Subject: Four-axis SCARA robot arm for our machine-builder range

We supply motion components to builders of small assembly machines. They want a compact SCARA arm to bolt onto their machine tables for picking, turning and pressing in parts. We expect to sell 300 a year and can pay about €4,000 per arm, without the control cabinet.

The arm must reach 400 mm, lift over 150 mm and carry 3 kg, gripper included. At full reach it must swing 110° to either side of straight ahead. In front, it must also pick parts 160 mm from its shoulder axis. We need 5 m/s at the tool in the plane, 800 mm/s in the lift, and 1,500°/s about the tool axis with 300° of turn each way. It should return to a point within ±0.03 mm and press down with 100 N.

Our customers' tables have four M8 threads on a 120 × 120 mm square. There is room for a base of 160 × 230 mm, its own sockets included, and 750 mm of free height for everything, cables too. Two people fit it by hand, so keep it below 17 kg. Grippers clamp on a 16 mm h7 round end with one flat, over 25 mm of length. They need ten signal wires and two 4 mm air lines at the arm.

The cabinet stands apart and runs on 230 V, 1 kW. The machines work indoors in dry, clean halls, so IP20 is enough.

A loaded gripper must not drop when power fails, and the arm must know its position when power returns. If the control fails at full speed, the arm must come to rest before it strikes its own cabling.

## Design

**What the numbers ask of the joints**

With the arm stretched, I count 3.7 kg at 0.40 m (payload, quill and spline nut), about 6 kg of outer arm at 0.30 m, and a little for the inner link. That gives 0.59 + 0.54 + 0.05 ≈ 1.2 kg m² about the shoulder. At 600°/s (10.5 rad/s) this holds 66 J. The end stop has to absorb that and the smaller share of the spinning motor.

±0.03 mm at 400 mm is 15 arcseconds. A planetary gearbox with 3 arcminutes of play would lose 0.35 mm there. Both arm joints therefore get strain wave reducers.

**Moving the quill, not the arm**

A lift in the column would raise the whole arm with the payload, about 12 kg or 118 N before any acceleration. A lifting quill at the end of the outer link moves 3.4 kg, or 33 N. I choose the quill.

The links are 225 and 175 mm. With the elbow at 141°, the tool comes to √(225² + 175² − 2·225·175·cos 39°) = 142 mm from the shoulder axis. A 250/150 split would stop at 163 mm and miss the 160 mm. Equal links would fold closer, but they raise the quill's and payload's inertia about the elbow by 31% (200²/175²).

The outer link carries three motors in a row, at 0, 62 and 106 mm from the elbow, with the quill at 175 mm.

**Shoulder and elbow drives**

The shoulder has a 400 W servo and a size 20 unit, 50 to 1. The motor could give 1.27 × 50 = 63.5 N m, but the joint is rated at 25 N m and 55 N m peak, so the drive must limit the current. 55 N m on 1.2 kg m² gives 46 rad/s² and full speed in 0.23 s. The elbow has 200 W and size 17, for 16 N m and 34 N m peak. At 600°/s both motors run at 5,000 rpm, above their rated 3,000, for the length of a move.

Each reducer brings its own crossed roller bearing, so no separate joint bearing is needed. The motors sit on the joint axes, and the same turned aluminium adapter serves both.

**Lift and roll on one hollow shaft**

The gripper's 16 mm end leads to a 16 mm ball screw spline with two nuts. One nut turns the quill and the other raises it. With 16 mm lead and a 36-to-48-tooth belt, the lift motor gives 0.32 × 48/36 × 2π/0.016 = 168 N, or about 140 N after losses. A 1:1 belt would leave about 105 N, too close to the 100 N asked. The motor's 0.32 N m brake locks the screw nut against 168 N, where quill and payload weigh 33 N. The quill can still turn in the locked nut, and only the roll drive resists that.

Roll needs 10 to 1, which takes two belt stages: 18 to 60 and 20 to 60 teeth. At 6 N m peak the last belt pulls 6/0.0287 = 209 N. At 15 mm wide it is allowed 300 N. Each of the three belts has its own tension screw. The countershaft holder carries the roll motor too, so setting the last belt leaves the first one alone.

**Structure at 300 a year**

The price rules out much tooling. Base and inner link are constant sections over most of their length, so both are 6063 extrusions, sawn and then milled. Castings would need patterns and cores, and the same seats and faces would still be milled. The base is a hollow column open at both ends, closed by laser-cut panels. The shoulder drive is lowered in through its top, hanging from a 14 mm steel plate.

The inner link is 74 × 29 mm with 8 mm broad walls. Its second moment is (74·29³ − 52·13³)/12 = 141,000 mm⁴. The payload's 29 N bends it by about 0.06 mm at the tool, somewhat more with its hatches. That shift repeats, so it costs accuracy and not repeatability.

The outer link has pockets, a barrel and a bowl, so it is milled from 6061 plate. Both of its axes are bored in one set-up, which keeps quill and elbow parallel. The hood is the one moulded part: 2.5 mm ABS, with a turret into which the upper stop collar sinks.

**Cables over the top**

Cables through the joints would need hollow reducers with the motors set aside on belts. That adds parts and cost at two joints. Instead, a 34.5 mm conduit arches from the base to the hood above the elbow. Its gland stands on a 3 mm steel bracket, propped by two stays, so the hood carries hardly any of its pull. The conduit holds the motor and encoder cables, ten user wires and two air tubes.

Absolute encoders keep the positions, backed by four lithium cells in the base. At 50 µA for each of four encoders, 4 × 1.2 Ah lasts 24,000 h without power.

**Stopping a runaway arm**

A urethane bumper under the inner link meets a steel bar on the base at 127°, 2° past the working range. By estimate it yields 8° at most, and the link would reach the cable gland 9.6° after first contact. The arm's 66 J over 0.14 rad is a mean of 470 N m, or 7.7 kN at 61 mm. I estimate the peak at 20 kN, still to be tested. The 16 mm pin then sees 20 kN × 11 mm / 402 mm³ = 550 MPa at the link's face and more inside it, so it is hardened.

At the elbow, a sleeve on another 16 mm hardened pin meets the outer link's flank at 143°. By estimate, still to be tested, this pin takes 10 kN at 11 mm, or 110 N m / 402 mm³ = 274 MPa at the link's face; a 10 mm pin would see 1,120 MPa. Levered between the link's two walls, it puts about 18 kN on the nearer one, or 18,000/(16 × 8) = 141 MPa, where 6063 yields at about 170 MPa. The quill has a collar at each end of its stroke, and each strikes an 8 mm urethane buffer.

**Assembly and service**

The shoulder drive is built on the bench and lowered onto two dowels. The inner link is screwed to the reducer through a hatch. Roll and lift drives are also bench-built and open from below. Each belt hangs on its small flanged pulley, and the plain large pulley slides into the loop. The outer link goes on complete, then the harness, the panels and the hood. A slot down the hood's back lets it come off past the wired conduit. Slack in the harness lets the rear panel be laid down to reach the cells.

**Check against the brief**

The model that follows lacks the changes asked for below, and they hold up its release.

- Reach 400 mm: met. Stroke 150 mm: met by the bare quill; missed over a flat table with a gripper fitted, as its lowest part lies below the table's plane.
- Payload 3 kg: met on the drive ratings, with 33 N on a lift that gives about 140 N; life to be tested.
- Swing at full reach: met, ±125°.
- Near pick in front: met, 142 mm.
- Tool speed: met on ratings, 10.5 × (0.400 + 0.175) = 6.0 m/s.
- Lift 1,000 mm/s; roll 1,800°/s over ±360°: met on ratings.
- Press force: met, about 140 N.
- Repeatability ±0.03 mm: to be tested.
- Table holes 120 × 120 mm: met. Base with sockets: met, 138 × 207 mm.
- Free height: to be tested. The conduit's top is near 625 mm with the shoulder at 73°, and I expect some 20 mm more with it turned fully back.
- Mass: about 15 kg, and up to 1 kg more for the harness. That is under the limit by estimate only, so it is to be weighed. Guard, roll brake and stops may add 1 kg, which makes 17 kg and misses the limit, so together they must weigh less than the scales then leave.
- Gripper end: met, 30 mm free below the collar. Ten wires and two air lines: met, by a 12-pole socket and two unions for 4 mm tube.
- Supply of 1 kW: not shown. The motors' 800 W is shaft power, so the losses and the peak with all axes accelerating together have to be worked out, and the drives limited to suit. IP20, dry halls: to be tested; closed panels and hood serve it.
- No drop at power loss: missed until the roll motor has a brake, and then to be tested. The lift brake holds the screw nut, but the weight also tries to spin the quill down through it, with 33 × 0.016/2π = 0.08 N m. That is 0.008 N m at the roll motor, which has no brake and must hold by friction. It needs a spring-applied brake like the lift's, whose 0.32 N m is some 40 times that; this adds about 0.2 kg, and two brakes at 0.26 A overload the 24 V supply, whose 0.5 A must be raised. The brake also makes the roll motor 40 mm taller, into the lift motor's lead outlets, so the lift motor must be turned to bring its leads out at the side. There the outlets have about 8 mm to the hood and stand partly over two of the motor's plate screws, so the leads' bends and the way to those screws have to be worked out.
- Position kept: met on the cells' rating, 24,000 h without power.
- Rest before striking the cabling: missed with the arm folded beside its base, where only the controller keeps the outer link off the conduit and the lowered quill off the plugs behind the base. A padded steel guard on the base must catch the link before conduit or plugs are struck; its strength and a place clear of the inner link have to be worked out, at some cost in working room. For the inner link it isn't shown: 8° of estimated yield against 9.6° leaves 1.7 mm at the pin for the give of its overloaded seats. These must be strengthened first, and the stop then tested at full speed.
- Price: not costed; parts and assembly have to be priced against the €4,000 before release. The extrusions, laser-cut panels, shared adapter and outside conduit serve it.

These weak spots remain. A full-speed shoulder crash overloads the pin's seat in the link, the stop bar's pocket and probably the reducer, so the bumper is renewed and all three are inspected. Both seats must be made to hold the tested peak load, the link's with a steel bush. The reducer's share of the blow has to be worked out against its maker's limits, and the unit or the bumper changed if it exceeds them. While the shoulder is beyond 90°, the controller holds the elbow to 110° on the same side, as the arm could otherwise strike its base or conduit. At the bottom of the stroke the bare quill already reaches the table's plane, so using the full stroke with a gripper needs a recess in the table or a riser under the robot. We must offer a riser as tall as the gripper, whose stiffness and bolting have to be worked out; by estimate 750 − 645 = 105 mm is free for it. Shoulder and elbow have no brakes, nor has roll yet; the drives slow them by shorting the motors.

design.py (build123d, millimetres) builds the pieces and their assembly, and ends with product, the parts list, where each made piece names the folder of its shop programs. Its other words: bodies: what moves as one, the first standing still; joins: how the copies of a body hold; joints: a tree, each at 0 in the pose drawn; stops: copies that meet at the end of a range; couples: gears, screws, belts and cables; cables: drawn only; order: each copy with the way it comes from, and how far; show: about six seconds of the product at work; stands: false if it is held, hung or bolted down; mounted: what a wall, door or bench holds; yearly: how many are made in a year; spec: the ratings, loads, sizes and flows of such a product; drives: what moves each axis; tools: tool points with their payload; unit: two parts of one bought reducer or screw. Part 1 of 3:

FILE: design.py
"""Four-axis table-mounted SCARA robot: 400 mm reach, 150 mm lift, 3 kg payload."""
import math
from functools import cache

from build123d import *


def sin(angle):
    return math.sin(math.radians(angle))


def cos(angle):
    return math.cos(math.radians(angle))


def tan(angle):
    return math.tan(math.radians(angle))


def polar(radius, angles, x=0):
    return [(x + radius * cos(a), radius * sin(a)) for a in angles]


def circle_of(diameter, count, start=0, x=0):
    return polar(diameter / 2, [start + 360 * k / count for k in range(count)], x)


def both_sides(*points):
    return [(x, side * y) for x, y in points for side in (1, -1)]


def grid(xs, ys):
    return [(x, y) for x in xs for y in ys]


# ---------------------------------------------------------------- axes and pose
INNER_REACH, OUTER_REACH = 225, 175
SHOULDER_ANGLE, ELBOW_ANGLE = 73, -111  # from the arm stretched out over the front panel
SHOULDER_RANGE, ELBOW_RANGE, OVERTRAVEL = 125, 141, 2  # the stops lie OVERTRAVEL beyond the ranges, in degrees or mm
STROKE = 150
DRAFT = 1
LEAD_IN = 0.5
PITCH = {3: 0.5, 4: 0.7, 5: 0.8, 8: 1.25}
CLEARANCE = {3: 3.4, 4: 4.5, 5: 5.5, 8: 9}
THREAD_DEPTH = {3: 7, 4: 8.5, 5: 10, 8: 13}
FIT = 0.02  # off a pilot's diameter
GLUE_GAP = 0.1

# ---------------------------------------------------------------- base (heights from the table)
FOOT_W, FOOT_FRONT, FOOT_BACK, FOOT_T, FOOT_R, FOOT_EDGE = 138, -54, 126, 10, 6, 1
RELIEF_W, RELIEF_DEPTH = 66, 2
FOOT_HOLES = grid((-60, 60), (-12, 108))  # for M8, on 120 x 120
FOOT_BOLT_L, FOOT_WASHER_T = 20, 1.6
FOOT_DOWELS, FOOT_DOWEL_D = [(-60, 48), (60, 48)], 6
BASE_W, BASE_FRONT, BASE_BACK, BASE_TOP, BASE_FILLET = 102, -49, 120.5, 158, 1
BASE_WALL, ROOM_FLOOR, ROOM_CEILING, ROOM_R = 12, 12, 144, 5
TOP_HATCH_W, TOP_HATCH_FROM, TOP_HATCH_TO, TOP_HATCH_R, TOP_HATCH_DEPTH = 70, -35, 110, 9, 16
TOP_SCREWS = grid((-42.5, 42.5), (-29, 40, 98))
TOP_DOWELS, DOWEL_D, DOWEL_L, DOWEL_DEPTH, DOWEL_SLOT = [(-42.5, 69), (42.5, 69)], 4, 12, 7, 1
PANEL_T, PANEL_LOW, PANEL_HIGH, PANEL_W = 2, 11, 157.5, 95
PANEL_SCREWS = grid((-43.5, 43.5), (17, 152))
TOP_W, TOP_T, TOP_R = 97, 14, 2
TOP_Z = BASE_TOP + TOP_T
REDUCER_SINK, REDUCER_PILOT_D, REDUCER_PILOT_DEPTH = 5, 58, 11
BASE_GLAND_Y = 88
BIGHT_Y, BIGHT_Z = 52, 108  # the slack of the rear panel's lines
EARTH_AT, TERMINAL_T, TOOTHED_WASHER_T = (-26, 72), 0.8, 0.5
EARTH_BAR_AT, EARTH_BAR, EARTH_BAR_HOLES = (-27, 47), (6.5, 66, 9), [(0, -28.5), (0, 28.5)]  # seen from inside
EARTH_WAYS, STUD_D, STUD_L = [(0, (k - 3.5) * 6) for k in range(8)], 4, 16
COUNTERBORE = {3: 6, 4: 7.5, 5: 9.5}
HEAD_SINK = 5.5
CONNECTORS = [(0, 63), (0, 34)]  # power, signals
AIR_INLETS = [(27, 90.5), (-27, 90.5)]
BATTERY_BOARD, BATTERY_BOARD_AT = (66, 44), 120
BATTERY_BOARD_HOLES = grid((-29, 29), (-18, 18))
BOARD_T, STANDOFF_D, STANDOFF_L = 1.6, 4.2, 8
CELL_D, CELL_L, CELL_PITCH = 14.5, 26.5, 16.5  # size 1/2 AA, over its tabs
CRADLE_AT, CRADLE_SIZE, CELL_PLAY = (24, 47.5), (19, 68, 30), 0.4  # seen from inside
CUP_DEPTH, LEAD_GROOVE_W, LEAD_GROOVE_OUT = 28, 2.4, 2
CELLS = [(0, (k - 1.5) * CELL_PITCH) for k in range(4)]
CRADLE_SCREWS, CRADLE_PILOT = [(-6, -CELL_PITCH), (6, CELL_PITCH)], 2.3

# ---------------------------------------------------------------- servo motors
SERVO_60 = dict(side=60, flange=7, pilot=50, pilot_l=3, circle=70, screw=5, shaft=14, shaft_l=30, gap=32, encoder=20, power_lane=0)
SERVO_40 = dict(side=40, flange=5.5, pilot=30, pilot_l=2.5, circle=46, screw=3, shaft=8, shaft_l=25, gap=20, encoder=18.5, power_lane=-1)
SHOULDER_STATOR_L, ELBOW_STATOR_L, QUILL_STATOR_L, BRAKE_L = 78, 58, 50, 40
OUTLET, OUTLET_PITCH = (8, 7.5, 14), 8  # where the flying leads leave a motor: out, across, along
SHAFT_KEY, SHAFT_KEY_AT, SHAFT_THREAD = (5, 16), 20.5, 12.5
SHAFT_FLAT = 0.5

# ---------------------------------------------------------------- strain wave units (depths from the output face)
SIZE_20 = dict(output=54, body=70, flange=90, top=20, foot=29, circle=80, hole=5, angles=range(0, 360, 45), teeth=50.8)
ADAPTER_ANGLES = [quarter + side for quarter in range(0, 360, 90) for side in (-22.5, 22.5)]
SIZE_17 = dict(output=46, body=62, flange=79, top=28, foot=38, circle=71, hole=4, angles=ADAPTER_ANGLES, teeth=43.2)
RATIO = 50
OUTPUT_PROUD, OUTPUT_T, OUTPUT_SINK = 3, 12, 2
OUTPUT_SCREWS = circle_of(36, 8, 22.5)
MESH_FROM, MESH_TO, MOTOR_FACE = 28, 34, 48
HUB_D, HUB_FROM, HUB_TO = 22, MOTOR_FACE - SERVO_60["shaft_l"], 37  # the hub ends flush with the motor's shaft
HUB_SCREW, HUB_SCREW_AT, HUB_SCREW_ANGLES = (4, 4), 23, (120, 240)
ADAPTER_D, ADAPTER_T, SPIGOT_D, SPIGOT_L = 82, 10, 54, 2.5
ADAPTER_HOLES, ADAPTER_SINK = polar(SIZE_17["circle"] / 2, ADAPTER_ANGLES), 4.5
ORING_D, MOTOR_ORING_D, ORING_CORD, GROOVE_W, GROOVE_DEPTH = 59, 53, 1.5, 2, 1.15
GROOVE_IN, MOTOR_GROOVE_IN = ORING_D / 2 - 0.1, MOTOR_ORING_D / 2 - 0.1
END_WASHER_D, END_WASHER_T = 20, 5

# ---------------------------------------------------------------- inner link (heights from its underside)
LINK_Z, LINK_W, LINK_H, LINK_R, LINK_FROM, LINK_TO = 194, 74, 29, 3.5, -39, 259
CHAMBER_W, LINK_WALL, CHAMBER_R = 52, 8, 4
FLUTE_Z, FLUTE_W, FLUTE_DEPTH = 17, 1.6, 0.6
ACCESS_D, COVER_D, COVER_T = 50, 66, 2
COVER_SEAT_D, COVER_SCREWS, COUNTERSINK_D = COVER_D + 0.5, circle_of(57, 4, 45), 2.24 * 3  # ISO 10642 M3
CAP_T, CAP_SCREWS = 3, grid((-32.5, 32.5), (-10, 10))
SHOULDER_BUMPER = dict(x=61, d=28, across=42, h=18, pin=16)
ELBOW_BUMPER = dict(x=INNER_REACH - 66, d=22, across=22, h=14, pin=16)
SHOULDER_PIN_L, ELBOW_PIN_L, PIN_HOLE_DEPTH, PIN_PRESS = 45, 40, 27.5, 0.03  # each pin is pressed into both walls of the link
BAR_Y, BAR_W, BAR_H = 55, 14, 18
BAR_SINK, BAR_PLAY, BAR_SCREWS = 5, 0.1, [(-20, 0), (20, 0)]
BUMPER_NOSE = Vector(SHOULDER_BUMPER["x"], (SHOULDER_BUMPER["across"] - SHOULDER_BUMPER["d"]) / 2).rotate(Axis.Z, SHOULDER_RANGE + OVERTRAVEL - 90)
BAR_L = round(BAR_W + 2 * (BUMPER_NOSE.X - math.sqrt(((SHOULDER_BUMPER["d"] + BAR_W) / 2) ** 2 - (BAR_Y - BUMPER_NOSE.Y) ** 2)), 1)

# ---------------------------------------------------------------- belt drives, 3GT
BELT_PITCH, BELT_BACK, BELT_LAND = 3, 0.88, 0.38
BELT_TOOTH = [(0.45, 1.01), (0.76, 0.65), (0.91, 0)]  # half a tooth: along the belt, below the land
GROOVE_BOTTOM, GROOVE_FLANK_R, TIP_R = 1.17, 1.52, 0.25  # the grooves follow the tooth's flanks
# 3GT is allowed 20 N a mm of width; at peak torque the three belts pull 209, 70 and 49 N.
ROLL_BELT = dict(small=20, large=60, teeth=84, width=15, z=-17)
COUNTER_BELT = dict(small=18, large=60, teeth=75, width=9, z=-2, set_screw=(3, 4))
LIFT_BELT = dict(small=36, large=48, teeth=88, width=9, z=33, set_screw=(4, 5))


def pitch_radius(teeth):
    return teeth * BELT_PITCH / (2 * math.pi)


def tip_radius(teeth):
    return pitch_radius(teeth) - BELT_LAND


def centres(belt):
    """The distance between the pulleys that gives the belt its stock length."""
    small, large, length = pitch_radius(belt["small"]), pitch_radius(belt["large"]), belt["teeth"] * BELT_PITCH
    distance = length / 2
    for _ in range(30):
        lean = math.asin((large - small) / distance)
        distance = (length - math.pi * (large + small) - 2 * lean * (large - small)) / (2 * math.cos(lean))
    return distance


COUNTER_X = OUTER_REACH - centres(ROLL_BELT)
ROLL_MOTOR_X = COUNTER_X - centres(COUNTER_BELT)
LIFT_MOTOR_X = OUTER_REACH - centres(LIFT_BELT)
PULLEY_FACE, PINION_FACE, PULLEY_FLANGE, PULLEY_HUB_L = 10.3, 16.6, 1.2, 7.5
SET_SCREW_Z = -PULLEY_FACE / 2 - PULLEY_FLANGE - PULLEY_HUB_L / 2

# ---------------------------------------------------------------- outer link (heights from its deck)
DECK_Z = 271
RIM_REAR_R, RIM_NOSE_R, RIM_T = 49, 46, 8
BELLY, COVE_FOOT, COVE_HALF, BEAM_HALF, BEAM_R, BLEND, BOWL_BLEND = -43, -21, 42.5, 28.7, 3, 8, 7
BARREL_R, NOSE_END = 48, -63
BOWL = [(44.5, -RIM_T), (42.3, -15), (41.3, -28), (38.7, -43), (35.5, -54), (32.3, NOSE_END)]
BELT_POCKETS, POCKET_R = [(76, 145, 31.5, -10), (47, 141, 24.7, -37.5), (120, OUTER_REACH, 24.7, -27)], 9  # from, to, half width, floor
ELBOW_OUTPUT = LINK_Z + LINK_H - OUTPUT_SINK - DECK_Z
ELBOW_SEAT, ADAPTER_ROOM_D = ELBOW_OUTPUT + SIZE_17["top"], ADAPTER_D + 0.6
ELBOW_THREAD_DEPTH = 11
BOWL_BORE, SPLINE_SEAT, TAP_RELIEF = 62, -31, 24
BELT_RELIEF_X, BELT_RELIEF_D, BELT_RELIEF_FLOOR = 162, 56, -27
SLOT_TRAVEL = 6
DECK_SLOTS = both_sides((-22, 35.5), (11, 35.5))  # about the countershaft
BELL_SCREWS = polar(35.5, (-100, -40, 40, 100))
HOOD_SCREWS = both_sides((151, 41), (-10, 44))
FOOT_SCREWS = polar(44.8, (165, 180, 195))
NOSE_SCREWS = circle_of(54, 4, 45)
ARM_EARTH_AT = (26, -37.5)
STAY_X, STAY_Y, STAY_FOOT_Y, STAY_SCREW_X = 65, 31.5, 7, (-8, 8)
STAY_FOOT_HOLES = [(x, STAY_FOOT_Y) for x in STAY_SCREW_X]
STAY_FOOT_SCREWS = both_sides(*[(STAY_X + x, STAY_Y + y) for x, y in STAY_FOOT_HOLES])
DECK_M4 = [(COUNTER_X + x, y) for x, y in DECK_SLOTS] + [(OUTER_REACH + x, y) for x, y in BELL_SCREWS] + [ARM_EARTH_AT]

# ---------------------------------------------------------------- quill: ball screw spline 16 x 16
QUILL_D, QUILL_BORE, QUILL_L, QUILL_LEAD, QUILL_TIP = 16, 11, 358, 16, 124 - DECK_Z  # the tool clamps on its end, 16 h7
QUILL_PLAIN, TOOL_FLAT = 40, (6, 14, 1)  # the flat: from the tip, length, depth
SPLINE_ANGLES, RACE_D, RACE_DEPTH = (0, 120, 240), 2.4, 0.7
NUT_D, NUT_RING_D, NUT_FLANGE_D, NUT_FLANGE_T, NUT_RING_L = 32, 42, 54, 4, 18
NUT_SCREWS, NUT_PROUD = circle_of(48, 6, 30), 6
SPLINE_NUT_L, SCREW_NUT_L = 46.4, 38
ROLL_PULLEY_SCREWS, LIFT_PULLEY_SCREWS = circle_of(25, 4, 45), circle_of(25.5, 4, 45)
SPLINE_NUT_TOP = SPLINE_SEAT + NUT_FLANGE_T + NUT_PROUD
COLLAR_D, COLLAR_T, COLLAR_SLIT, COLLAR_SCREW_X, COLLAR_SEAT, COLLAR_RECESS = 34, 10, 1.5, 11.8, 3.75, 6
LOWER_COLLAR, UPPER_COLLAR = QUILL_TIP + QUILL_PLAIN - COLLAR_T, QUILL_TIP + QUILL_L - COLLAR_T
EXTERNAL_CIRCLIP_T = 1  # ring thickness
EXTERNAL_CIRCLIP_LUG = 3.7  # height of the lugs, across the ring
EXTERNAL_CIRCLIP_B = 2.2  # ring's width opposite the gap
EXTERNAL_CIRCLIP_HOLE = 1.7  # plier holes
EXTERNAL_CIRCLIP_WIDE = 3.4  # width of a lug, along the ring
EXTERNAL_CIRCLIP_GROOVE = 15.2  # groove diameter
EXTERNAL_CIRCLIP_GAP = 3.3  # gap between the lugs, fitted
CLIP_GROOVE_W, CLIP_EDGE = 1.1, 1.2  # a circlip DIN 471 16 x 1 backs each collar
CLIP_RECESS_D, CLIP_RECESS_DEPTH = 24, EXTERNAL_CIRCLIP_T + CLIP_EDGE
NOSE_L, NOSE_COVER_SEAT, NOSE_SPOT_D, NOSE_PILOT_L = 16, 2.5, 6.5, 5  # the nose ends in a white buffer
BUFFER_D, BUFFER_BORE, BUFFER_T, BUFFER_SINK, NOSE_FLOOR_T = 34, 18, 8, 3, 3
NOSE_COVER_L = NOSE_L - BUFFER_T + BUFFER_SINK
TOP_STOP = NOSE_END - NOSE_L - LOWER_COLLAR - COLLAR_T
LIFT_UP = TOP_STOP - OVERTRAVEL
BOTTOM_STOP = LIFT_UP - STROKE - OVERTRAVEL
SCREW_NUT_TOP = UPPER_COLLAR + BOTTOM_STOP - BUFFER_T
BELL_H = SCREW_NUT_TOP - NUT_PROUD - NUT_FLANGE_T
BELL_D, BELL_ROOM_D, BELL_FLANGE_D, BELL_FLANGE_T, BELL_PILOT_L, BELL_BLEND = 60, 52, 81, 5, 3, 11
BELL_BACK, BOSS_BACK, SHELF_BACK, SHELF_LOW, SHELF_TOP = -34, -37, -88, 32, 49  # the lift motor's shelf
BELL_CEILING = BELL_H - NUT_RING_L
PULLEY_BORE, PULLEY_H, PULLEY_WEB, ROLL_PULLEY_LIP, LIFT_PULLEY_LIP = 17, 17, 4, 4, 9.5

# ---------------------------------------------------------------- countershaft and motor plates
BEARING_D, BEARING_OD, BEARING_W, BEARING_GAP = 10, 26, 8, 3  # size 6000
HOLDER_L, HOLDER_W, HOLDER_BACK, HOLDER_T = 36, 61, -67, 12
EAR_BACK, EAR_HALF, EAR_T, EAR_BLEND = -29, 40.5, 7, 6.5
HOLDER_BOSS_D, HOLDER_ROOM_D, HOLDER_ROOM_H = 34, 63, 5
BELT_WAY_X, BELT_WAY_L, BELT_WAY_W = -26, 16, 54
HOLDER_LIP, HOLDER_LIP_D = 1.5, 22
HOLDER_H = HOLDER_LIP + 2 * BEARING_W + BEARING_GAP
RETAINER_SIDE, RETAINER_T, RETAINER_SCREWS = 36, 2, grid((-12.5, 12.5), (-12.5, 12.5))
PINION_L, SHAFT_HEAD_T, INNER_RING_SEAT, COUNTER_WASHER_T = PINION_FACE + 2 * PULLEY_FLANGE, 2, 14.8, 3
COUNTER_PULLEY_Z, COUNTER_FACE, COUNTER_WEB, COUNTER_CUP_D = ROLL_BELT["z"] + PINION_L / 2, 11, 6.5, 44
COUNTERSHAFT_Z = COUNTER_PULLEY_Z - PINION_L - SHAFT_HEAD_T
COUNTERSHAFT_L = HOLDER_H - 0.7 - COUNTERSHAFT_Z  # short of the upper bearing's face, so that the washer clamps wheels and inner rings
COUNTER_KEY, COUNTER_KEY_AT = (3, 25), 17
PLATE_L, PLATE_T, PLATE_SLOTS, SHELF_THREAD = 42, 3, grid((-12.5, 12.5), (-25, 25)), 7.5
FORK_W, FORK_AHEAD, FORK_R = 40, 23, 6.5  # the gap under a motor, from its axis forward
TENSION_SCREW_L, TENSION_DEPTH, TENSION_Y, TENSION_Z = 16, 12.5, 26.5, 4.2  # its axis lies TENSION_Z above the face that the plate slides on

# ---------------------------------------------------------------- hood and conduit bracket (heights from the deck)
HOOD_WALL, HOOD_HALF, HOOD_NOSE_R, HOOD_BACK, HOOD_CORNER, HOOD_EDGE = 2.5, 43.5, 39.3, 38.5, 26, 3.5
HOOD_TOP, HOOD_TILT, BROW_X, BROW_ANGLE = 182.5, 2.5, 106, 43
SKIRT_H, SKIRT_TILT = 20, 2
TURRET_R, TURRET_TOP, TURRET_WALL = 20.5, 190, 1.5  # 2 mm of room round the upper collar
FLUTE_R, FLUTE_TAPER, HOOD_SEAT, HOOD_BOSS_R = 3.5, 0.3, 7, 4
HATCH_FROM, HATCH_TO, HATCH_W, HATCH_R = -25, 83, 51, 10
HOOD_SLOT_W = 35  # from the hatch down the back, for the conduit to pass when the hood comes off
BRACKET_T, BRACKET_W, BRACKET_TOP_W, BRACKET_FRONT, BRACKET_FOOT_R = 3, 37, 66, 96, 48.5
BRACKET_FLARE = [(-26, BRACKET_W / 2), (-24.5, 26), (-15, BRACKET_TOP_W / 2)]
BRACKET_NOTCH, PAD_R, PAD_H = 6.5, 3.5, 0.5  # the hood lies on the bracket at four pads only
STAY_W, STAY_T, STAY_FOOT, STAY_SCREW_Z, STAY_EDGE = 26, 2, 12, 168, 6
WING_H, WING_RELIEF = 20, 3  # the bracket's flanges, to which the stays are screwed
UPRIGHT = Plane(origin=(HOOD_WALL - HOOD_BACK, 0, 0), x_dir=(sin(DRAFT), 0, cos(DRAFT)), z_dir=(cos(DRAFT), 0, -sin(DRAFT)))
USER_PANEL = Plane(origin=(0, 0, HOOD_TOP - (HOOD_WALL + PAD_H) / cos(HOOD_TILT)), x_dir=(cos(HOOD_TILT), 0, sin(HOOD_TILT)), z_dir=(-sin(HOOD_TILT), 0, cos(HOOD_TILT)))
PANEL_TOP_SCREWS = both_sides((89.5, 14), (4, 29.5))
BRACKET_EARTH_AT = (99, 0)  # the earth stud is a screw, whose head stands out of the hood's back
BUTTON_AT, LAMP_AT, AIR_OUTLETS = (34, 0), (53, 0), both_sides((72, 9))
USER_SOCKET_AT = (44, 17)
ARM_BOARD, ARM_BOARD_AT, ARM_BOARD_HOLES = (46, 32), 131, [(-19, 0), (19, 0)]
CONDUIT_D, CONDUIT_CREST = 34.5, 607
GLAND_THREAD, GLAND_BORE, GLAND_D, GLAND_H, GLAND_HEX = 36, 28, 47, 31, 8
LANES = circle_of(19, 8, 22.5) + [(0, 3), (0, -3), (4.6, 0), (-4.6, 0)]  # side by side in the conduit, outward in its arch and across it
LANE_D, GRIP_H = [4.5, 4.5, 4.5, 3, 4, 4, 4, 4.5, 4, 4, 2.5, 2.5], 8
CONNECTOR_THREAD, FITTING_THREAD, PANEL_PLAY = 20, 12, 0.3
CONNECTOR_FLATS = 18.6  # they keep a connector from turning in the panel
USER_PANEL_HOLES = [((0, 0), GLAND_THREAD + PANEL_PLAY)] + [(at, FITTING_THREAD + PANEL_PLAY) for at in (BUTTON_AT, LAMP_AT, USER_SOCKET_AT, *AIR_OUTLETS)]

UP, DOWN = (Align.CENTER, Align.CENTER, Align.MIN), (Align.CENTER, Align.CENTER, Align.MAX)
FLIP = Rot(180, 0, 0)


# ================================================================ features that many pieces share
def half_section(points):
    """A closed outline of (radius, z) points, to be revolved."""
    with BuildSketch(Plane.XZ) as section:
        Polygon(*points, align=None)
    return section.sketch


def level(z, up=True):
    """The place from which holes go down, or up, at this height."""
    return Pos(0, 0, z) if up else Pos(0, 0, z) * FLIP


def holes(points, z, diameter, depth, up=True, on=Location()):
    with Locations(*[on * Pos(x, y) * level(z, up) for x, y in points]):
        Cylinder(diameter / 2, depth, align=DOWN, mode=Mode.SUBTRACT)


def tapped_holes(points, z, size, depth=None, up=True, on=Location()):
    """Blind threads, drilled two pitches deeper than they are tapped."""
    depth = depth or THREAD_DEPTH[size]
    holes(points, z, size, depth, up, on)
    holes(points, z, size - PITCH[size], depth + 2 * PITCH[size], up, on)


def lead_in(x, z, diameter, up=True):
    with Locations(Pos(x, 0) * level(z, up)):
        Cone(diameter / 2, diameter / 2 + LEAD_IN, LEAD_IN, align=DOWN, mode=Mode.SUBTRACT)


def ring_outline(bore, outside, length, edge=0.3):
    a, b = bore / 2, outside / 2
    return [(a + edge, 0), (b - edge, 0), (b, edge), (b, length - edge), (b - edge, length), (a + edge, length), (a, length - edge), (a, edge)]


def ring(bore, outside, length, edge=0.3):
    with BuildPart() as part:
        revolve(half_section(ring_outline(bore, outside, length, edge)), Axis.Z)
    return part.part


def hexagon(across_flats, z):
    with BuildSketch(Plane.XY.offset(z)) as flats:
        RegularPolygon(across_flats / 2, 6, major_radius=False, rotation=30)
    return flats.sketch


@cache
def toothed(teeth):
    """The section of a 3GT pulley, with a groove on +x."""
    (waist, depth), (mouth, _) = BELT_TOOTH[1:]
    with BuildSketch() as groove:
        with BuildLine():
            RadiusArc((0, mouth), (-depth, waist), -GROOVE_FLANK_R)
            ThreePointArc((-depth, waist), (-GROOVE_BOTTOM, 0), (-depth, -waist))
            RadiusArc((-depth, -waist), (0, -mouth), -GROOVE_FLANK_R)
            Polyline((0, -mouth), (1, -mouth), (1, mouth), (0, mouth))
        make_face()
    with BuildSketch() as section:
        Circle(tip_radius(teeth))
        with PolarLocations(tip_radius(teeth), teeth):
            add(groove.sketch, mode=Mode.SUBTRACT)
        fillet(section.vertices().filter_by(lambda v: math.hypot(v.X, v.Y) > tip_radius(teeth) - TIP_R), TIP_R)
    return section.sketch


def panel(outline, thickness, cut_outs):
    with BuildPart() as part:
        extrude(outline, thickness)
        for points, diameter in cut_outs:
            holes(points, thickness, diameter, thickness)
    return part.part


# ================================================================ base
FRONT_FACE = Plane(origin=(0, BASE_FRONT, 0), x_dir=(1, 0, 0), z_dir=(0, -1, 0)).location
REAR_FACE = Plane(origin=(0, BASE_BACK, 0), x_dir=(-1, 0, 0), z_dir=(0, 1, 0)).location
BASE_MIDDLE, BASE_L = (BASE_FRONT + BASE_BACK) / 2, BASE_BACK - BASE_FRONT


def base_section(stock=0):
    """Foot and column as extruded; stock is added under the foot and on top."""
    def half(z):
        return BASE_W / 2 - (z - FOOT_T) * tan(DRAFT)

    edge, root = (FOOT_W / 2, FOOT_T), (BASE_W / 2, FOOT_T)
    outside = [(RELIEF_W / 2, RELIEF_DEPTH), (RELIEF_W / 2 + RELIEF_DEPTH + stock, -stock), (FOOT_W / 2, -stock), edge, root, (half(BASE_TOP + stock), BASE_TOP + stock)]
    room = [(half(z) - BASE_WALL, z) for z in (ROOM_FLOOR, ROOM_CEILING)]
    with BuildSketch() as section:
        Polygon(*outside, *[(-x, z) for x, z in outside[::-1]], align=None)
        for (x, z), radius in ((edge, FOOT_EDGE), (root, BASE_FILLET)):
            fillet(section.vertices().filter_by(lambda v: math.dist((abs(v.X), v.Y), (x, z)) < 0.01), radius)
        with BuildSketch(mode=Mode.SUBTRACT) as hollow:
            Polygon(*room, *[(-x, z) for x, z in room[::-1]], align=None)
            fillet(hollow.vertices(), ROOM_R)
    return section.sketch


def make_base():
    """A hollow profile, open to both panels; the shoulder drive is lowered in through the hatch in its top."""
    with BuildPart() as base:
        extrude(Plane.XZ.offset(-FOOT_BACK) * base_section(), FOOT_BACK - FOOT_FRONT)
        with BuildSketch():
            with Locations((0, (FOOT_FRONT + FOOT_BACK) / 2)):
                RectangleRounded(FOOT_W, FOOT_BACK - FOOT_FRONT, FOOT_R)
        extrude(amount=BASE_TOP, mode=Mode.INTERSECT)
        for face in (FRONT_FACE, REAR_FACE):
            with Locations(face * Pos(0, FOOT_T)):
                Box(FOOT_W, BASE_TOP, FOOT_T, align=(Align.CENTER, Align.MIN, Align.MIN), mode=Mode.SUBTRACT)
            tapped_holes(PANEL_SCREWS, 0, 4, on=face)
        with BuildSketch(Plane.XY.offset(BASE_TOP)):
            with Locations((0, (TOP_HATCH_FROM + TOP_HATCH_TO) / 2)):
                RectangleRounded(TOP_HATCH_W, TOP_HATCH_TO - TOP_HATCH_FROM, TOP_HATCH_R)
        extrude(amount=-TOP_HATCH_DEPTH, mode=Mode.SUBTRACT)
        holes([(0, 0)], BASE_TOP, ADAPTER_ROOM_D, ADAPTER_T + 1)
        holes(FOOT_HOLES, FOOT_T, CLEARANCE[8], FOOT_T)
        holes(FOOT_DOWELS, FOOT_T, FOOT_DOWEL_D, FOOT_T)
        tapped_holes(TOP_SCREWS, BASE_TOP, 5)
        holes(TOP_DOWELS, BASE_TOP, DOWEL_D, DOWEL_DEPTH)
    return base.part


def make_top_plate():
    seat = TOP_T - REDUCER_SINK
    with BuildPart() as plate:
        with BuildSketch():
            with Locations((0, BASE_MIDDLE)):
                RectangleRounded(TOP_W, BASE_L + 2 * PANEL_T, TOP_R)
        extrude(amount=TOP_T)
        chamfer(plate.edges().group_by(Axis.Z)[-1], LEAD_IN)
        holes([(0, 0)], TOP_T, SIZE_20["flange"] + 1, REDUCER_SINK)
        holes([(0, 0)], TOP_T, REDUCER_PILOT_D, REDUCER_PILOT_DEPTH)
        holes([(0, 0)], TOP_T, SPIGOT_D, TOP_T)
        holes(polar(SIZE_20["circle"] / 2, SIZE_20["angles"]), seat, 5, seat)
        holes(ADAPTER_HOLES, seat, 4, seat)
        holes(TOP_SCREWS, TOP_T, CLEARANCE[5], TOP_T)
        holes(TOP_SCREWS, TOP_T, COUNTERBORE[5], HEAD_SINK)
        holes([(0, BASE_GLAND_Y)], TOP_T, GLAND_THREAD, TOP_T)
        with BuildSketch(Plane.XY.offset(TOP_T)):
            with Locations((0, BAR_Y)):
                SlotOverall(BAR_L + BAR_PLAY, BAR_W + BAR_PLAY)
        extrude(amount=-BAR_SINK, mode=Mode.SUBTRACT)
        holes([(x, BAR_Y) for x, _ in BAR_SCREWS], TOP_T, CLEARANCE[8], TOP_T)
        holes(TOP_DOWELS[:1], 0, DOWEL_D, DOWEL_DEPTH, up=False)
        with BuildSketch():
            with Locations(TOP_DOWELS[1]):
                SlotCenterToCenter(DOWEL_SLOT, DOWEL_D)
        extrude(amount=DOWEL_DEPTH, mode=Mode.SUBTRACT)
        tapped_holes([EARTH_AT], 0, 4, up=False)
    return plate.part


def base_panel_outline():
    lean = (PANEL_HIGH - PANEL_LOW) * tan(DRAFT)
    with BuildSketch() as outline:
        Polygon((-PANEL_W / 2 - lean, PANEL_LOW), (PANEL_W / 2 + lean, PANEL_LOW), (PANEL_W / 2, PANEL_HIGH), (-PANEL_W / 2, PANEL_HIGH), align=None)
        fillet(outline.vertices(), 1)
    return outline.sketch


def make_front_panel():
    return panel(base_panel_outline(), PANEL_T, [(PANEL_SCREWS, CLEARANCE[4])])


REAR_STANDOFFS = [(x, BATTERY_BOARD_AT + y) for x, y in BATTERY_BOARD_HOLES]
REAR_STUDS = [(-EARTH_BAR_AT[0] - x, EARTH_BAR_AT[1] + y) for x, y in EARTH_BAR_HOLES]
REAR_PANEL_HOLES = [(PANEL_SCREWS, CLEARANCE[4]), (AIR_INLETS, FITTING_THREAD + PANEL_PLAY), ([(-CRADLE_AT[0] - x, CRADLE_AT[1] + y) for x, y in CRADLE_SCREWS], CLEARANCE[3])]


def connector_barrel(play=0):
    with BuildSketch() as barrel:
        Circle((CONNECTOR_THREAD + play) / 2)
        Rectangle(CONNECTOR_FLATS + play, 2 * CONNECTOR_THREAD, mode=Mode.INTERSECT)
    return barrel.sketch


def rear_panel_outline():
    with BuildSketch() as outline:
        add(base_panel_outline())
        with Locations(*CONNECTORS):
            add(connector_barrel(PANEL_PLAY), mode=Mode.SUBTRACT)
    return outline.sketch


def make_rear_panel():
    return panel(rear_panel_outline(), PANEL_T, [*REAR_PANEL_HOLES, (REAR_STANDOFFS, STANDOFF_D), (REAR_STUDS, STUD_D)])


def make_stop_bar():
    """It stands in a pocket of the top plate, which takes the blow; two screws from below hold it down."""
    with BuildPart() as bar:
        with BuildSketch():
            SlotOverall(BAR_L, BAR_W)
        extrude(amount=BAR_SINK + BAR_H)
        chamfer(bar.edges().group_by(Axis.Z)[0], LEAD_IN)
        tapped_holes(BAR_SCREWS, 0, 8, up=False)
    return bar.part


def make_cell_cradle():
    """Four cups that hold the cells against the rear panel; one lead of each runs up a groove, and both leave through the bottom."""
    width, length, height = CRADLE_SIZE
    reach = (CELL_D + CELL_PLAY) / 2 + LEAD_GROOVE_OUT
    with BuildPart() as cradle:
        with BuildSketch():
            RectangleRounded(width, length, 3)
        extrude(amount=height)
        holes(CELLS, 0, CELL_D + CELL_PLAY, CUP_DEPTH, up=False)
        holes(CELLS, height, CELL_D - 5, height)
        with BuildSketch():
            with Locations(*[Pos(x, y) * Rot(0, 0, -135 if y > 0 else 45) * Pos(reach / 2, 0) for x, y in CELLS]):
                SlotOverall(reach, LEAD_GROOVE_W)
        extrude(amount=height, mode=Mode.SUBTRACT)
        holes(CRADLE_SCREWS, height, CRADLE_PILOT, height)
    return cradle.part


def board(size, mounting_holes):
    with BuildSketch() as outline:
        Rectangle(*size)
    return panel(outline.sketch, BOARD_T, [(mounting_holes, 3.2)])


def make_battery_board():
    return board(BATTERY_BOARD, BATTERY_BOARD_HOLES)


def make_arm_board():
    return board(ARM_BOARD, ARM_BOARD_HOLES)


# ================================================================ servo motors: flange on z = 0, shaft toward +z, lead outlets on +x
def servo_section(servo, z):
    with BuildSketch(Plane.XY.offset(z)) as section:
        RectangleRounded(servo["side"], servo["side"], 4)
        for x, y in circle_of(servo["circle"], 4, 45):
            with Locations((x + math.copysign(10, x), y + math.copysign(10, y))):
                RectangleRounded(20 + 2 * servo["screw"], 20 + 2 * servo["screw"], servo["screw"], mode=Mode.SUBTRACT)
    return section.sketch


def lead_outlet(servo, lane, z):
    with Locations((servo["side"] / 2 + OUTLET[0] / 2, lane * OUTLET_PITCH, z)):
        Box(*OUTLET)


def servo_stator(servo, length):
    with BuildPart() as stator:
        with BuildSketch():
            RectangleRounded(servo["side"], servo["side"], 4)
        extrude(amount=-servo["flange"])
        extrude(servo_section(servo, 0), -length)
        Cylinder((servo["pilot"] - FIT) / 2, servo["pilot_l"], align=UP)
        chamfer(stator.edges().group_by(Axis.Z)[-1], LEAD_IN)
        lead_outlet(servo, servo["power_lane"], 10 - length)
        holes([(0, 0)], servo["pilot_l"], servo["shaft"] + 1.05, length + servo["pilot_l"])
        holes([(0, 0)], -14, servo["gap"] + 0.8, length - 26)
        holes(circle_of(servo["circle"], 4, 45), 0, CLEARANCE[servo["screw"]], servo["flange"])
    return stator.part


def servo_rotor(servo, length, tail=0):
    shaft, keyed = servo["shaft"], servo is SERVO_60
    with BuildPart() as rotor:
        Cylinder(shaft / 2 + 0.5, length + tail + 8, align=DOWN)
        with Locations((0, 0, -14.1)):
            Cylinder(servo["gap"] / 2, length - 26.2, align=DOWN)
        Cylinder(shaft / 2 + 0.5, servo["pilot_l"], align=UP)
        Cylinder(shaft / 2 - 0.005, servo["shaft_l"], align=UP)
        chamfer(rotor.edges().group_by(Axis.Z)[-1], LEAD_IN)
        if keyed:
            add(key_seat(SHAFT_KEY, shaft, SHAFT_KEY_AT) * key(SHAFT_KEY), mode=Mode.SUBTRACT)
            holes([(0, 0)], servo["shaft_l"], 5, SHAFT_THREAD)
        else:
            with Locations((shaft - SHAFT_FLAT, 0, servo["pilot_l"] + 1)):
                Box(shaft, shaft, servo["shaft_l"], align=UP, mode=Mode.SUBTRACT)
    return rotor.part


def servo_encoder(servo):
    with BuildPart() as encoder:
        extrude(servo_section(servo, 0), -servo["encoder"])
        lead_outlet(servo, 1, -servo["encoder"] / 2)
        holes([(0, 0)], 0, servo["gap"], servo["encoder"] - 6)
    return encoder.part


def make_lift_brake():
    with BuildPart() as brake:
        extrude(servo_section(SERVO_40, 0), -BRAKE_L)
        lead_outlet(SERVO_40, 0, -BRAKE_L / 2)
        holes([(0, 0)], 0, SERVO_40["shaft"] + 1.05, BRAKE_L)
    return brake.part


def key(size):
    """DIN 6885 A, lying along x with its underside on z = 0."""
    with BuildPart() as part:
        with BuildSketch():
            SlotOverall(size[1], size[0])
        extrude(amount=size[0])
    return part.part


def key_seat(size, shaft, z):
    return Plane(origin=(shaft / 2 - 0.6 * size[0], 0, z), x_dir=(0, 0, 1), z_dir=(1, 0, 0)).location


def keyway_top(size, shaft):
    return shaft / 2 + 0.4 * size[0] + 0.2


def keyway(size, shaft, z, length):
    with Locations((keyway_top(size, shaft) / 2, 0, z)):
        Box(keyway_top(size, shaft), size[0], length, align=UP, mode=Mode.SUBTRACT)


# ================================================================ strain wave units: output face on z = 0, motor toward -z
def roller_race(radius, gap=0):
    """The vee in which the crossed rollers run, from the top down."""
    return [(radius + gap, -5), (radius + 2.5 + gap, -7.5), (radius + gap, -10)]


def reducer_output(size):
    r = (size["output"] - FIT) / 2
    with BuildPart() as output:
        revolve(half_section([(0, 0), (r - LEAD_IN, 0), (r, -LEAD_IN), *roller_race(r), (r, -OUTPUT_T), (12, -OUTPUT_T), (12, -8), (0, -8)]), Axis.Z)
        holes(OUTPUT_SCREWS, 0, 5, 9)
    return output.part


def reducer_bearing_ring(size):
    r, outside = size["output"] / 2, (size["body"] - FIT) / 2
    with BuildPart() as outer_ring:
        revolve(half_section([(r + 0.03, -size["top"]), (outside, -size["top"]), (outside, -OUTPUT_PROUD - LEAD_IN), (outside - LEAD_IN, -OUTPUT_PROUD), (r + 0.03, -OUTPUT_PROUD), *roller_race(r, 0.03)]), Axis.Z)
    return outer_ring.part


def reducer_circular_spline(size):
    teeth, outside, top, foot = size["teeth"] / 2 + 0.45, size["flange"] / 2, -size["top"], -size["foot"]
    if size is SIZE_20:
        pilot, bore = (REDUCER_PILOT_D - FIT) / 2, size["output"] / 2
        inside = [(GROOVE_IN + GROOVE_W, foot), (GROOVE_IN + GROOVE_W, foot + GROOVE_DEPTH), (GROOVE_IN, foot + GROOVE_DEPTH), (GROOVE_IN, foot), (pilot, foot),
                  (pilot, -MESH_TO), (pilot - LEAD_IN, -MESH_TO - LEAD_IN), (teeth, -MESH_TO - LEAD_IN), (teeth, 1 - MESH_FROM), (bore, 1 - MESH_FROM), (bore, top)]
    else:
        inside = [(SPIGOT_D / 2, foot), (SPIGOT_D / 2, foot + 3), (teeth, foot + 3), (teeth, top)]
    with BuildPart() as spline:
        revolve(half_section([(outside - LEAD_IN, top), (outside, top - LEAD_IN), (outside, foot), *inside]), Axis.Z)
        holes(polar(size["circle"] / 2, size["angles"]), top, CLEARANCE[size["hole"]], top - foot)
    return spline.part


def reducer_flexspline(size):
    r, floor = size["teeth"] / 2, -OUTPUT_T - 1.5
    with BuildPart() as cup:
        revolve(half_section([(12, -OUTPUT_T), (16, -OUTPUT_T), (16, floor), (r - 0.3, floor), (r - 0.3, -MESH_FROM), (r + 0.4, -MESH_FROM), (r + 0.4, -MESH_TO),
                              (r - 0.9, -MESH_TO), (r - 0.9, floor - 0.6), (16, floor - 0.6), (16, floor - 2), (12, floor - 2)]), Axis.Z)
    return cup.part


HUB_SCREWS = [Rot(0, 0, angle) * Pos(SERVO_60["shaft"] / 2 - 0.005 + HUB_SCREW[1], 0, -HUB_SCREW_AT) * Rot(0, 90, 0) for angle in HUB_SCREW_ANGLES]


def reducer_wave_generator(size):
    """Keyed to the motor's plain shaft, pushed against the end washer and held there by two set screws."""
    r, bore, hub, end = size["teeth"] / 2 - 0.95, SERVO_60["shaft"] / 2, HUB_D / 2, -HUB_TO
    race = [(r - 4, 0), (r - 4, 1), (r - 1.2, 1), (r - 1.2, 0)]
    with BuildPart() as cam:
        revolve(half_section([(bore, -HUB_FROM), (hub, -HUB_FROM), (hub, -MESH_FROM), *[(x, -MESH_FROM - z) for x, z in race], (r - LEAD_IN, -MESH_FROM), (r, -MESH_FROM - LEAD_IN),
                              (r, -MESH_TO), *[(x, z - MESH_TO) for x, z in race[::-1]], (hub, -MESH_TO), (hub, end), (bore, end)]), Axis.Z)
        keyway(SHAFT_KEY, 2 * bore, end, -HUB_FROM - end)
        for place in HUB_SCREWS:
            holes([(0, 0)], 1, HUB_SCREW[0], HUB_SCREW[1] + 2, on=place)
    return cam.part


def motor_adapter_outline():
    """The reducer's side lies on z = 0, the motor's side below."""
    bore, spigot, outside = SERVO_60["pilot"] / 2, (SPIGOT_D - FIT) / 2, ADAPTER_D / 2
    return [(bore + LEAD_IN, -ADAPTER_T), (outside - LEAD_IN, -ADAPTER_T), (outside, LEAD_IN - ADAPTER_T), (outside, -LEAD_IN), (outside - LEAD_IN, 0),
            (spigot, 0), (spigot, SPIGOT_L - LEAD_IN), (spigot - LEAD_IN, SPIGOT_L), (bore + LEAD_IN, SPIGOT_L), (bore, SPIGOT_L - LEAD_IN), (bore, LEAD_IN - ADAPTER_T)]


MOTOR_SCREWS = circle_of(SERVO_60["circle"], 4, 45)


def make_motor_adapter():
    with BuildPart() as adapter:
        revolve(half_section(motor_adapter_outline()), Axis.Z)
        for radius, floor in ((GROOVE_IN, -GROOVE_DEPTH), (MOTOR_GROOVE_IN, -ADAPTER_T)):
            with BuildSketch(Plane.XY.offset(floor)):
                Circle(radius + GROOVE_W)
                Circle(radius, mode=Mode.SUBTRACT)
            extrude(amount=GROOVE_DEPTH, mode=Mode.SUBTRACT)
        holes(ADAPTER_HOLES, 0, CLEARANCE[4], ADAPTER_T)
        holes(ADAPTER_HOLES, -ADAPTER_T, COUNTERBORE[4], ADAPTER_SINK, up=False)
        holes(MOTOR_SCREWS, 0, 5, ADAPTER_T)
    return adapter.part


END_WASHER = (CLEARANCE[5], END_WASHER_D, END_WASHER_T)


def make_end_washer():
    return ring(*END_WASHER)


# ================================================================ inner link
LINK_ENDS = [Plane(origin=(x, 0, LINK_H / 2), x_dir=(0, way, 0), z_dir=(way, 0, 0)).location for x, way in ((LINK_FROM, -1), (LINK_TO, 1))]


def link_section(stock=0):
    """As extruded; stock is added on both broad faces."""
    with BuildSketch() as section:
        RectangleRounded(LINK_W, LINK_H, LINK_R)
        Rectangle(LINK_W - 2 * LINK_R, LINK_H + 2 * stock)
        RectangleRounded(CHAMBER_W, LINK_H - 2 * LINK_WALL, CHAMBER_R, mode=Mode.SUBTRACT)
        with Locations(*[(side * (LINK_W + FLUTE_W - 2 * FLUTE_DEPTH) / 2, FLUTE_Z - LINK_H / 2) for side in (-1, 1)]):
            Circle(FLUTE_W / 2, mode=Mode.SUBTRACT)
    return section.sketch


def make_inner_link():
    """A hollow profile. Each reducer is screwed to one wall, through a hatch in the other."""
    with BuildPart() as link:
        extrude(LINK_ENDS[1] * link_section(), LINK_FROM - LINK_TO)
        for x, size, seat, hatch in ((0, SIZE_20, 0, LINK_H), (INNER_REACH, SIZE_17, LINK_H, 0)):
            at, seat_up = Pos(x, 0), seat > 0
            holes([(x, 0)], seat, size["output"], OUTPUT_SINK, seat_up)
            lead_in(x, seat, size["output"], seat_up)
            holes(OUTPUT_SCREWS, seat, CLEARANCE[5], LINK_WALL, seat_up, at)
            holes([(x, 0)], hatch, ACCESS_D, LINK_WALL + CHAMBER_R / 2, not seat_up)
            holes([(x, 0)], hatch, COVER_SEAT_D, COVER_T, not seat_up)
            holes(COVER_SCREWS, hatch, 3, LINK_WALL, not seat_up, at)
        for size, z in ((SHOULDER_BUMPER, 0), (ELBOW_BUMPER, LINK_H)):
            holes([(size["x"], 0)], z, size["pin"] - PIN_PRESS, PIN_HOLE_DEPTH, z > 0)
        for end in LINK_ENDS:
            tapped_holes(CAP_SCREWS, 0, 3, on=end)
    return link.part


def make_link_end_cap():
    with BuildSketch() as outline:
        RectangleRounded(LINK_W, LINK_H, LINK_R)
    return panel(outline.sketch, CAP_T, [(CAP_SCREWS, CLEARANCE[3])])


def make_link_cover():
    with BuildPart() as cover:
        Cylinder(COVER_D / 2, COVER_T, align=UP)
        with Locations(*[(x, y, COVER_T) for x, y in COVER_SCREWS]):
            CounterSinkHole(CLEARANCE[3] / 2, COUNTERSINK_D / 2, counter_sink_angle=90)
    return cover.part


def bumper(size):
    with BuildPart() as part:
        with BuildSketch():
            if size["across"] > size["d"]:
                SlotOverall(size["across"], size["d"], rotation=90)
            else:
                Circle(size["d"] / 2)
        extrude(amount=size["h"])
        holes([(0, 0)], size["h"], size["pin"] + GLUE_GAP, size["h"])
    return part.part


def make_shoulder_bumper():
    return bumper(SHOULDER_BUMPER)


# ================================================================ outer link: origin on the elbow axis, in the deck
def link_plan(rear_r, nose_r, back=None, corner=0):
    """Round at the nose; at the rear round too, or squared off at back."""
    lean = math.degrees(math.asin((rear_r - nose_r) / OUTER_REACH))
    nose = (OUTER_REACH + nose_r * sin(lean), nose_r * cos(lean))
    rear = (-back, (rear_r + back * sin(lean)) / cos(lean)) if back else (rear_r * sin(lean), rear_r * cos(lean))
    with BuildSketch() as plan:
        with BuildLine():
            Line((rear[0], -rear[1]), (nose[0], -nose[1]))
            ThreePointArc((nose[0], -nose[1]), (OUTER_REACH + nose_r, 0), nose)
            Line(nose, rear)
            if back:
                Line(rear, (rear[0], -rear[1]))
            else:
                ThreePointArc(rear, (-rear_r, 0), (rear[0], -rear[1]))
        make_face()
        if back:
            fillet(plan.vertices().group_by(Axis.X)[0], corner)
    return plan.sketch


def seams(part, start, end):
    """The edges at which the beam runs into the barrel or the bowl."""
    return part.edges().filter_by(lambda e: start < e.bounding_box().min.X and e.bounding_box().max.X < end and e.center().Z < -RIM_T - 0.01)


@cache
def outer_link_body():
    """Rim, beam, elbow barrel and nose bowl."""
    flank = [(BEAM_HALF, BELLY), (BEAM_HALF + (COVE_FOOT - BELLY) * tan(DRAFT), COVE_FOOT), (COVE_HALF, -RIM_T)]
    with BuildPart() as body:
        with BuildSketch(Plane.YZ) as beam:
            Polygon(*flank, *[(-y, z) for y, z in flank[::-1]], align=None)
            fillet(beam.vertices().group_by(Axis.Y)[1], BLEND)
        extrude(amount=OUTER_REACH)
        with Locations((0, 0, -RIM_T)):
            Cone(BARREL_R + (BELLY + RIM_T) * tan(DRAFT), BARREL_R, -BELLY - RIM_T, align=DOWN)
        fillet(seams(body, 5, BARREL_R), BLEND)
        fillet(body.edges().group_by(Axis.Z)[0].filter_by(lambda e: e.center().X < OUTER_REACH - 1), BEAM_R)
        with BuildSketch(Plane.XZ.shift_origin((OUTER_REACH, 0, 0))):
            with BuildLine():
                Spline(*BOWL)
                Polyline(BOWL[-1], (0, NOSE_END), (0, -RIM_T), BOWL[0])
            make_face()
        revolve(axis=Axis((OUTER_REACH, 0, 0), (0, 0, 1)))
        fillet(seams(body, OUTER_REACH - RIM_NOSE_R, OUTER_REACH - 1), BOWL_BLEND)
        extrude(link_plan(RIM_REAR_R, RIM_NOSE_R), -RIM_T)
    return body.part

def make_outer_link():
    nose = Pos(OUTER_REACH, 0)
    with BuildPart() as link:
        add(outer_link_body())
        for start, end, half, floor in BELT_POCKETS:
            with BuildSketch():
                with Locations(((start + end) / 2, 0)):
                    RectangleRounded(end - start, 2 * half, POCKET_R)
            extrude(amount=floor, mode=Mode.SUBTRACT)
        holes([(0, 0)], 0, ADAPTER_ROOM_D, -ELBOW_SEAT)
        holes([(0, 0)], 0, SIZE_17["body"], -BELLY)
        holes([(0, 0)], 0, BOWL_BORE, -SPLINE_SEAT, on=nose)
        holes([(0, 0)], 0, NUT_RING_D, -NOSE_END, on=nose)
        holes([(BELT_RELIEF_X, 0)], 0, BELT_RELIEF_D, -BELT_RELIEF_FLOOR)
        lead_in(0, ELBOW_SEAT, SIZE_17["body"])
        lead_in(OUTER_REACH, SPLINE_SEAT, NUT_RING_D)
        tapped_holes(ADAPTER_HOLES, ELBOW_SEAT, 4, ELBOW_THREAD_DEPTH)
        holes(NUT_SCREWS, SPLINE_SEAT, 3, SPLINE_SEAT - NOSE_END, on=nose)
        holes(NUT_SCREWS, NOSE_END, CLEARANCE[3], TAP_RELIEF, up=False, on=nose)
        tapped_holes(DECK_M4, 0, 4)
        tapped_holes(FOOT_SCREWS + STAY_FOOT_SCREWS, 0, 3)
        tapped_holes(HOOD_SCREWS, 0, 3, HOOD_SEAT - 1)
        tapped_holes(NOSE_SCREWS, NOSE_END, 3, up=False, on=nose)
    return link.part


def nose_cover_outline():
    """The face that seats on the bowl lies on z = 0."""
    pilot, room, rim, bore = (NUT_RING_D - 0.1) / 2, NUT_D / 2 + 1, BOWL[-1][0], QUILL_D / 2 + 0.5
    recess, seat = (BUFFER_D + GLUE_GAP) / 2, BUFFER_SINK - NOSE_COVER_L
    return [(bore, seat), (recess, seat), (recess, -NOSE_COVER_L), (18.8, -NOSE_COVER_L), (22, -5.5), (rim - 0.8, -2.5), (rim, 0), (pilot, 0),
            (pilot, NOSE_PILOT_L - LEAD_IN), (pilot - LEAD_IN, NOSE_PILOT_L), (room, NOSE_PILOT_L), (room, seat + NOSE_FLOOR_T), (bore, seat + NOSE_FLOOR_T)]


def make_nose_cover():
    with BuildPart() as cover:
        revolve(half_section(nose_cover_outline()), Axis.Z)
        holes(NOSE_SCREWS, 0, CLEARANCE[3], NOSE_COVER_L)
        holes(NOSE_SCREWS, -NOSE_COVER_SEAT, NOSE_SPOT_D, NOSE_COVER_L)
    return cover.part


# ================================================================ quill and its two nuts
def race_centres(gap=0):
    return polar(QUILL_D / 2 - RACE_DEPTH + RACE_D / 2 + gap, SPLINE_ANGLES)


def make_quill():
    r = QUILL_D / 2 - 0.005
    with BuildPart() as quill:
        revolve(half_section(ring_outline(QUILL_BORE, 2 * r, QUILL_L, LEAD_IN)), Axis.Z)
        with BuildPart(mode=Mode.PRIVATE) as turn:
            centre = r - 0.5 + RACE_D / 2
            with BuildLine() as path:
                Helix(QUILL_LEAD, QUILL_LEAD, centre)
            with BuildSketch(Plane.XZ):
                with Locations((centre, 0)):
                    Circle(RACE_D / 2, align=None)
            sweep(path=path.line, is_frenet=True)
        holes(race_centres(), QUILL_L, RACE_D, QUILL_L - QUILL_PLAIN)
        for k in range(math.ceil((QUILL_L - QUILL_PLAIN) / QUILL_LEAD)):
            add(Pos(0, 0, QUILL_PLAIN + 2 + k * QUILL_LEAD) * turn.part, mode=Mode.SUBTRACT)
        start, length, depth = TOOL_FLAT
        with Locations(Rot(0, 0, 120) * Pos(QUILL_D - depth, 0, start)):
            Box(QUILL_D, QUILL_D, length, align=UP, mode=Mode.SUBTRACT)
        for z in (QUILL_PLAIN - COLLAR_T + CLIP_EDGE, QUILL_L - CLIP_EDGE - CLIP_GROOVE_W):
            with BuildSketch(Plane.XY.offset(z)):
                Circle(QUILL_D)
                Circle(EXTERNAL_CIRCLIP_GROOVE / 2, mode=Mode.SUBTRACT)
            extrude(amount=CLIP_GROOVE_W, mode=Mode.SUBTRACT)
    return quill.part


def make_external_circlip_ring():
    inner = EXTERNAL_CIRCLIP_GROOVE / 2  # it sits on the groove's floor
    across = EXTERNAL_CIRCLIP_GAP / 2 + EXTERNAL_CIRCLIP_WIDE / 2  # from the middle to a plier hole
    with BuildPart() as ring:
        with BuildSketch() as flat:
            with Locations((0, 0.2 * EXTERNAL_CIRCLIP_B)):
                Circle(inner + 0.8 * EXTERNAL_CIRCLIP_B)  # off centre: the ring thins towards its lugs
            with Locations((-across, -0.6 * inner), (across, -0.6 * inner)):
                Rectangle(EXTERNAL_CIRCLIP_WIDE, inner + EXTERNAL_CIRCLIP_LUG, align=(Align.CENTER, Align.MAX))
            Circle(inner + EXTERNAL_CIRCLIP_LUG, mode=Mode.INTERSECT)
            Circle(inner, mode=Mode.SUBTRACT)
            Rectangle(EXTERNAL_CIRCLIP_GAP, inner + 2 * EXTERNAL_CIRCLIP_LUG, align=(Align.CENTER, Align.MAX), mode=Mode.SUBTRACT)
            fillet(flat.vertices(), 0.15 * EXTERNAL_CIRCLIP_B)
            down = math.sqrt((inner + EXTERNAL_CIRCLIP_LUG - EXTERNAL_CIRCLIP_HOLE) ** 2 - across**2)
            with Locations((-across, -down), (across, -down)):
                Circle(EXTERNAL_CIRCLIP_HOLE / 2, mode=Mode.SUBTRACT)  # for the pliers
        extrude(amount=EXTERNAL_CIRCLIP_T)
    return ring.part


def nut_race(gap=0):
    """The two ball rows of a nut's support bearing, from the top down; z = 0 is the flange's seat."""
    return [(NUT_D / 2 + gap + out, z + dz) for z in (-2, 4 - NUT_RING_L) for out, dz in ((0, 1.5), (1.5, 0), (0, -1.5))]


def make_nut_ring():
    bore, outside = NUT_D / 2 + 0.03, (NUT_RING_D - FIT) / 2
    with BuildPart() as outer_ring:
        revolve(half_section([(bore, -NUT_RING_L), (outside - LEAD_IN, -NUT_RING_L), (outside, LEAD_IN - NUT_RING_L), (outside, 0), (NUT_FLANGE_D / 2, 0),
                              (NUT_FLANGE_D / 2, NUT_FLANGE_T), (bore, NUT_FLANGE_T), *nut_race(0.03)]), Axis.Z)
        holes(NUT_SCREWS, NUT_FLANGE_T, CLEARANCE[3], NUT_FLANGE_T)
    return outer_ring.part


def nut_body(length):
    top, bore, r = NUT_FLANGE_T + NUT_PROUD, QUILL_D / 2 + 0.02, (NUT_D - FIT) / 2
    return half_section([(bore, top), (r - 0.3, top), (r, top - 0.3), *nut_race(-FIT / 2), (r, top - length + 0.3), (r - 0.3, top - length), (bore, top - length)])


def make_spline_nut():
    top = NUT_FLANGE_T + NUT_PROUD
    with BuildPart() as nut:
        revolve(nut_body(SPLINE_NUT_L), Axis.Z)
        with Locations(*[(x, y, top - 2) for x, y in race_centres(0.03)]):
            Cylinder(RACE_D / 2 - 0.01, SPLINE_NUT_L - 4, align=DOWN)
        holes(ROLL_PULLEY_SCREWS, top, 3, THREAD_DEPTH[3])
    return nut.part


def make_screw_nut():
    with BuildPart() as nut:
        revolve(nut_body(SCREW_NUT_L), Axis.Z)
        holes(LIFT_PULLEY_SCREWS, NUT_FLANGE_T + NUT_PROUD - SCREW_NUT_L, 3, THREAD_DEPTH[3], up=False)
    return nut.part


def collar_outline():
    """The circlip lies sunk in the face on z = 0; the other face strikes the buffer."""
    bore, r, recess, top = QUILL_D / 2, COLLAR_D / 2, CLIP_RECESS_D / 2, COLLAR_T
    return [(recess, 0), (r - LEAD_IN, 0), (r, LEAD_IN), (r, top - LEAD_IN), (r - LEAD_IN, top), (bore + LEAD_IN, top), (bore, top - LEAD_IN), (bore, CLIP_RECESS_DEPTH), (recess, CLIP_RECESS_DEPTH)]


def make_stop_collar():
    across = Rot(-90, 0, 0)
    with BuildPart() as collar:
        revolve(half_section(collar_outline()), Axis.Z)
        with Locations((COLLAR_D / 2, 0, 0)):
            Box(COLLAR_D, COLLAR_SLIT, COLLAR_T, align=UP, mode=Mode.SUBTRACT)
        screw = [(COLLAR_SCREW_X, -COLLAR_T / 2)]
        holes(screw, 0, 4, COLLAR_D, on=across)
        holes(screw, 0, CLEARANCE[4], COLLAR_D, up=False, on=across)
        with BuildSketch(Plane.XZ.offset(-COLLAR_SEAT)):
            with Locations((COLLAR_SCREW_X + COLLAR_RECESS / 2, COLLAR_T / 2)):
                SlotCenterToCenter(COLLAR_RECESS, COUNTERBORE[4])
        extrude(amount=-COLLAR_D, mode=Mode.SUBTRACT)
    return collar.part


def rounded_strip(back, front, width, radius):
    """From x = back to x = front, with round corners at the front."""
    with BuildSketch() as strip:
        with Locations((back, 0)):
            if 2 * radius < width:
                RectangleRounded(2 * (front - back), width, radius)
            else:
                SlotOverall(2 * (front - back), width)
            Rectangle(front - back, width, align=(Align.MIN, Align.CENTER), mode=Mode.INTERSECT)
    return strip.sketch


def bell_plan():
    return rounded_strip(SHELF_BACK, BELL_D / 2, BELL_D, BELL_D / 2)


def bell_foot_plan():
    with BuildSketch() as foot:
        add(bell_plan())
        Circle(BELL_FLANGE_D / 2)
        fillet(foot.vertices().filter_by(lambda v: BELL_BACK < v.X < 0), BELL_BLEND)
    return foot.sketch


def tension_seat(x, y, z, way_):
    """The mouth of a tension screw's thread, in a face that looks along x."""
    return Plane(origin=(x, y, z + TENSION_Z), x_dir=(0, 1, 0), z_dir=(way_, 0, 0)).location
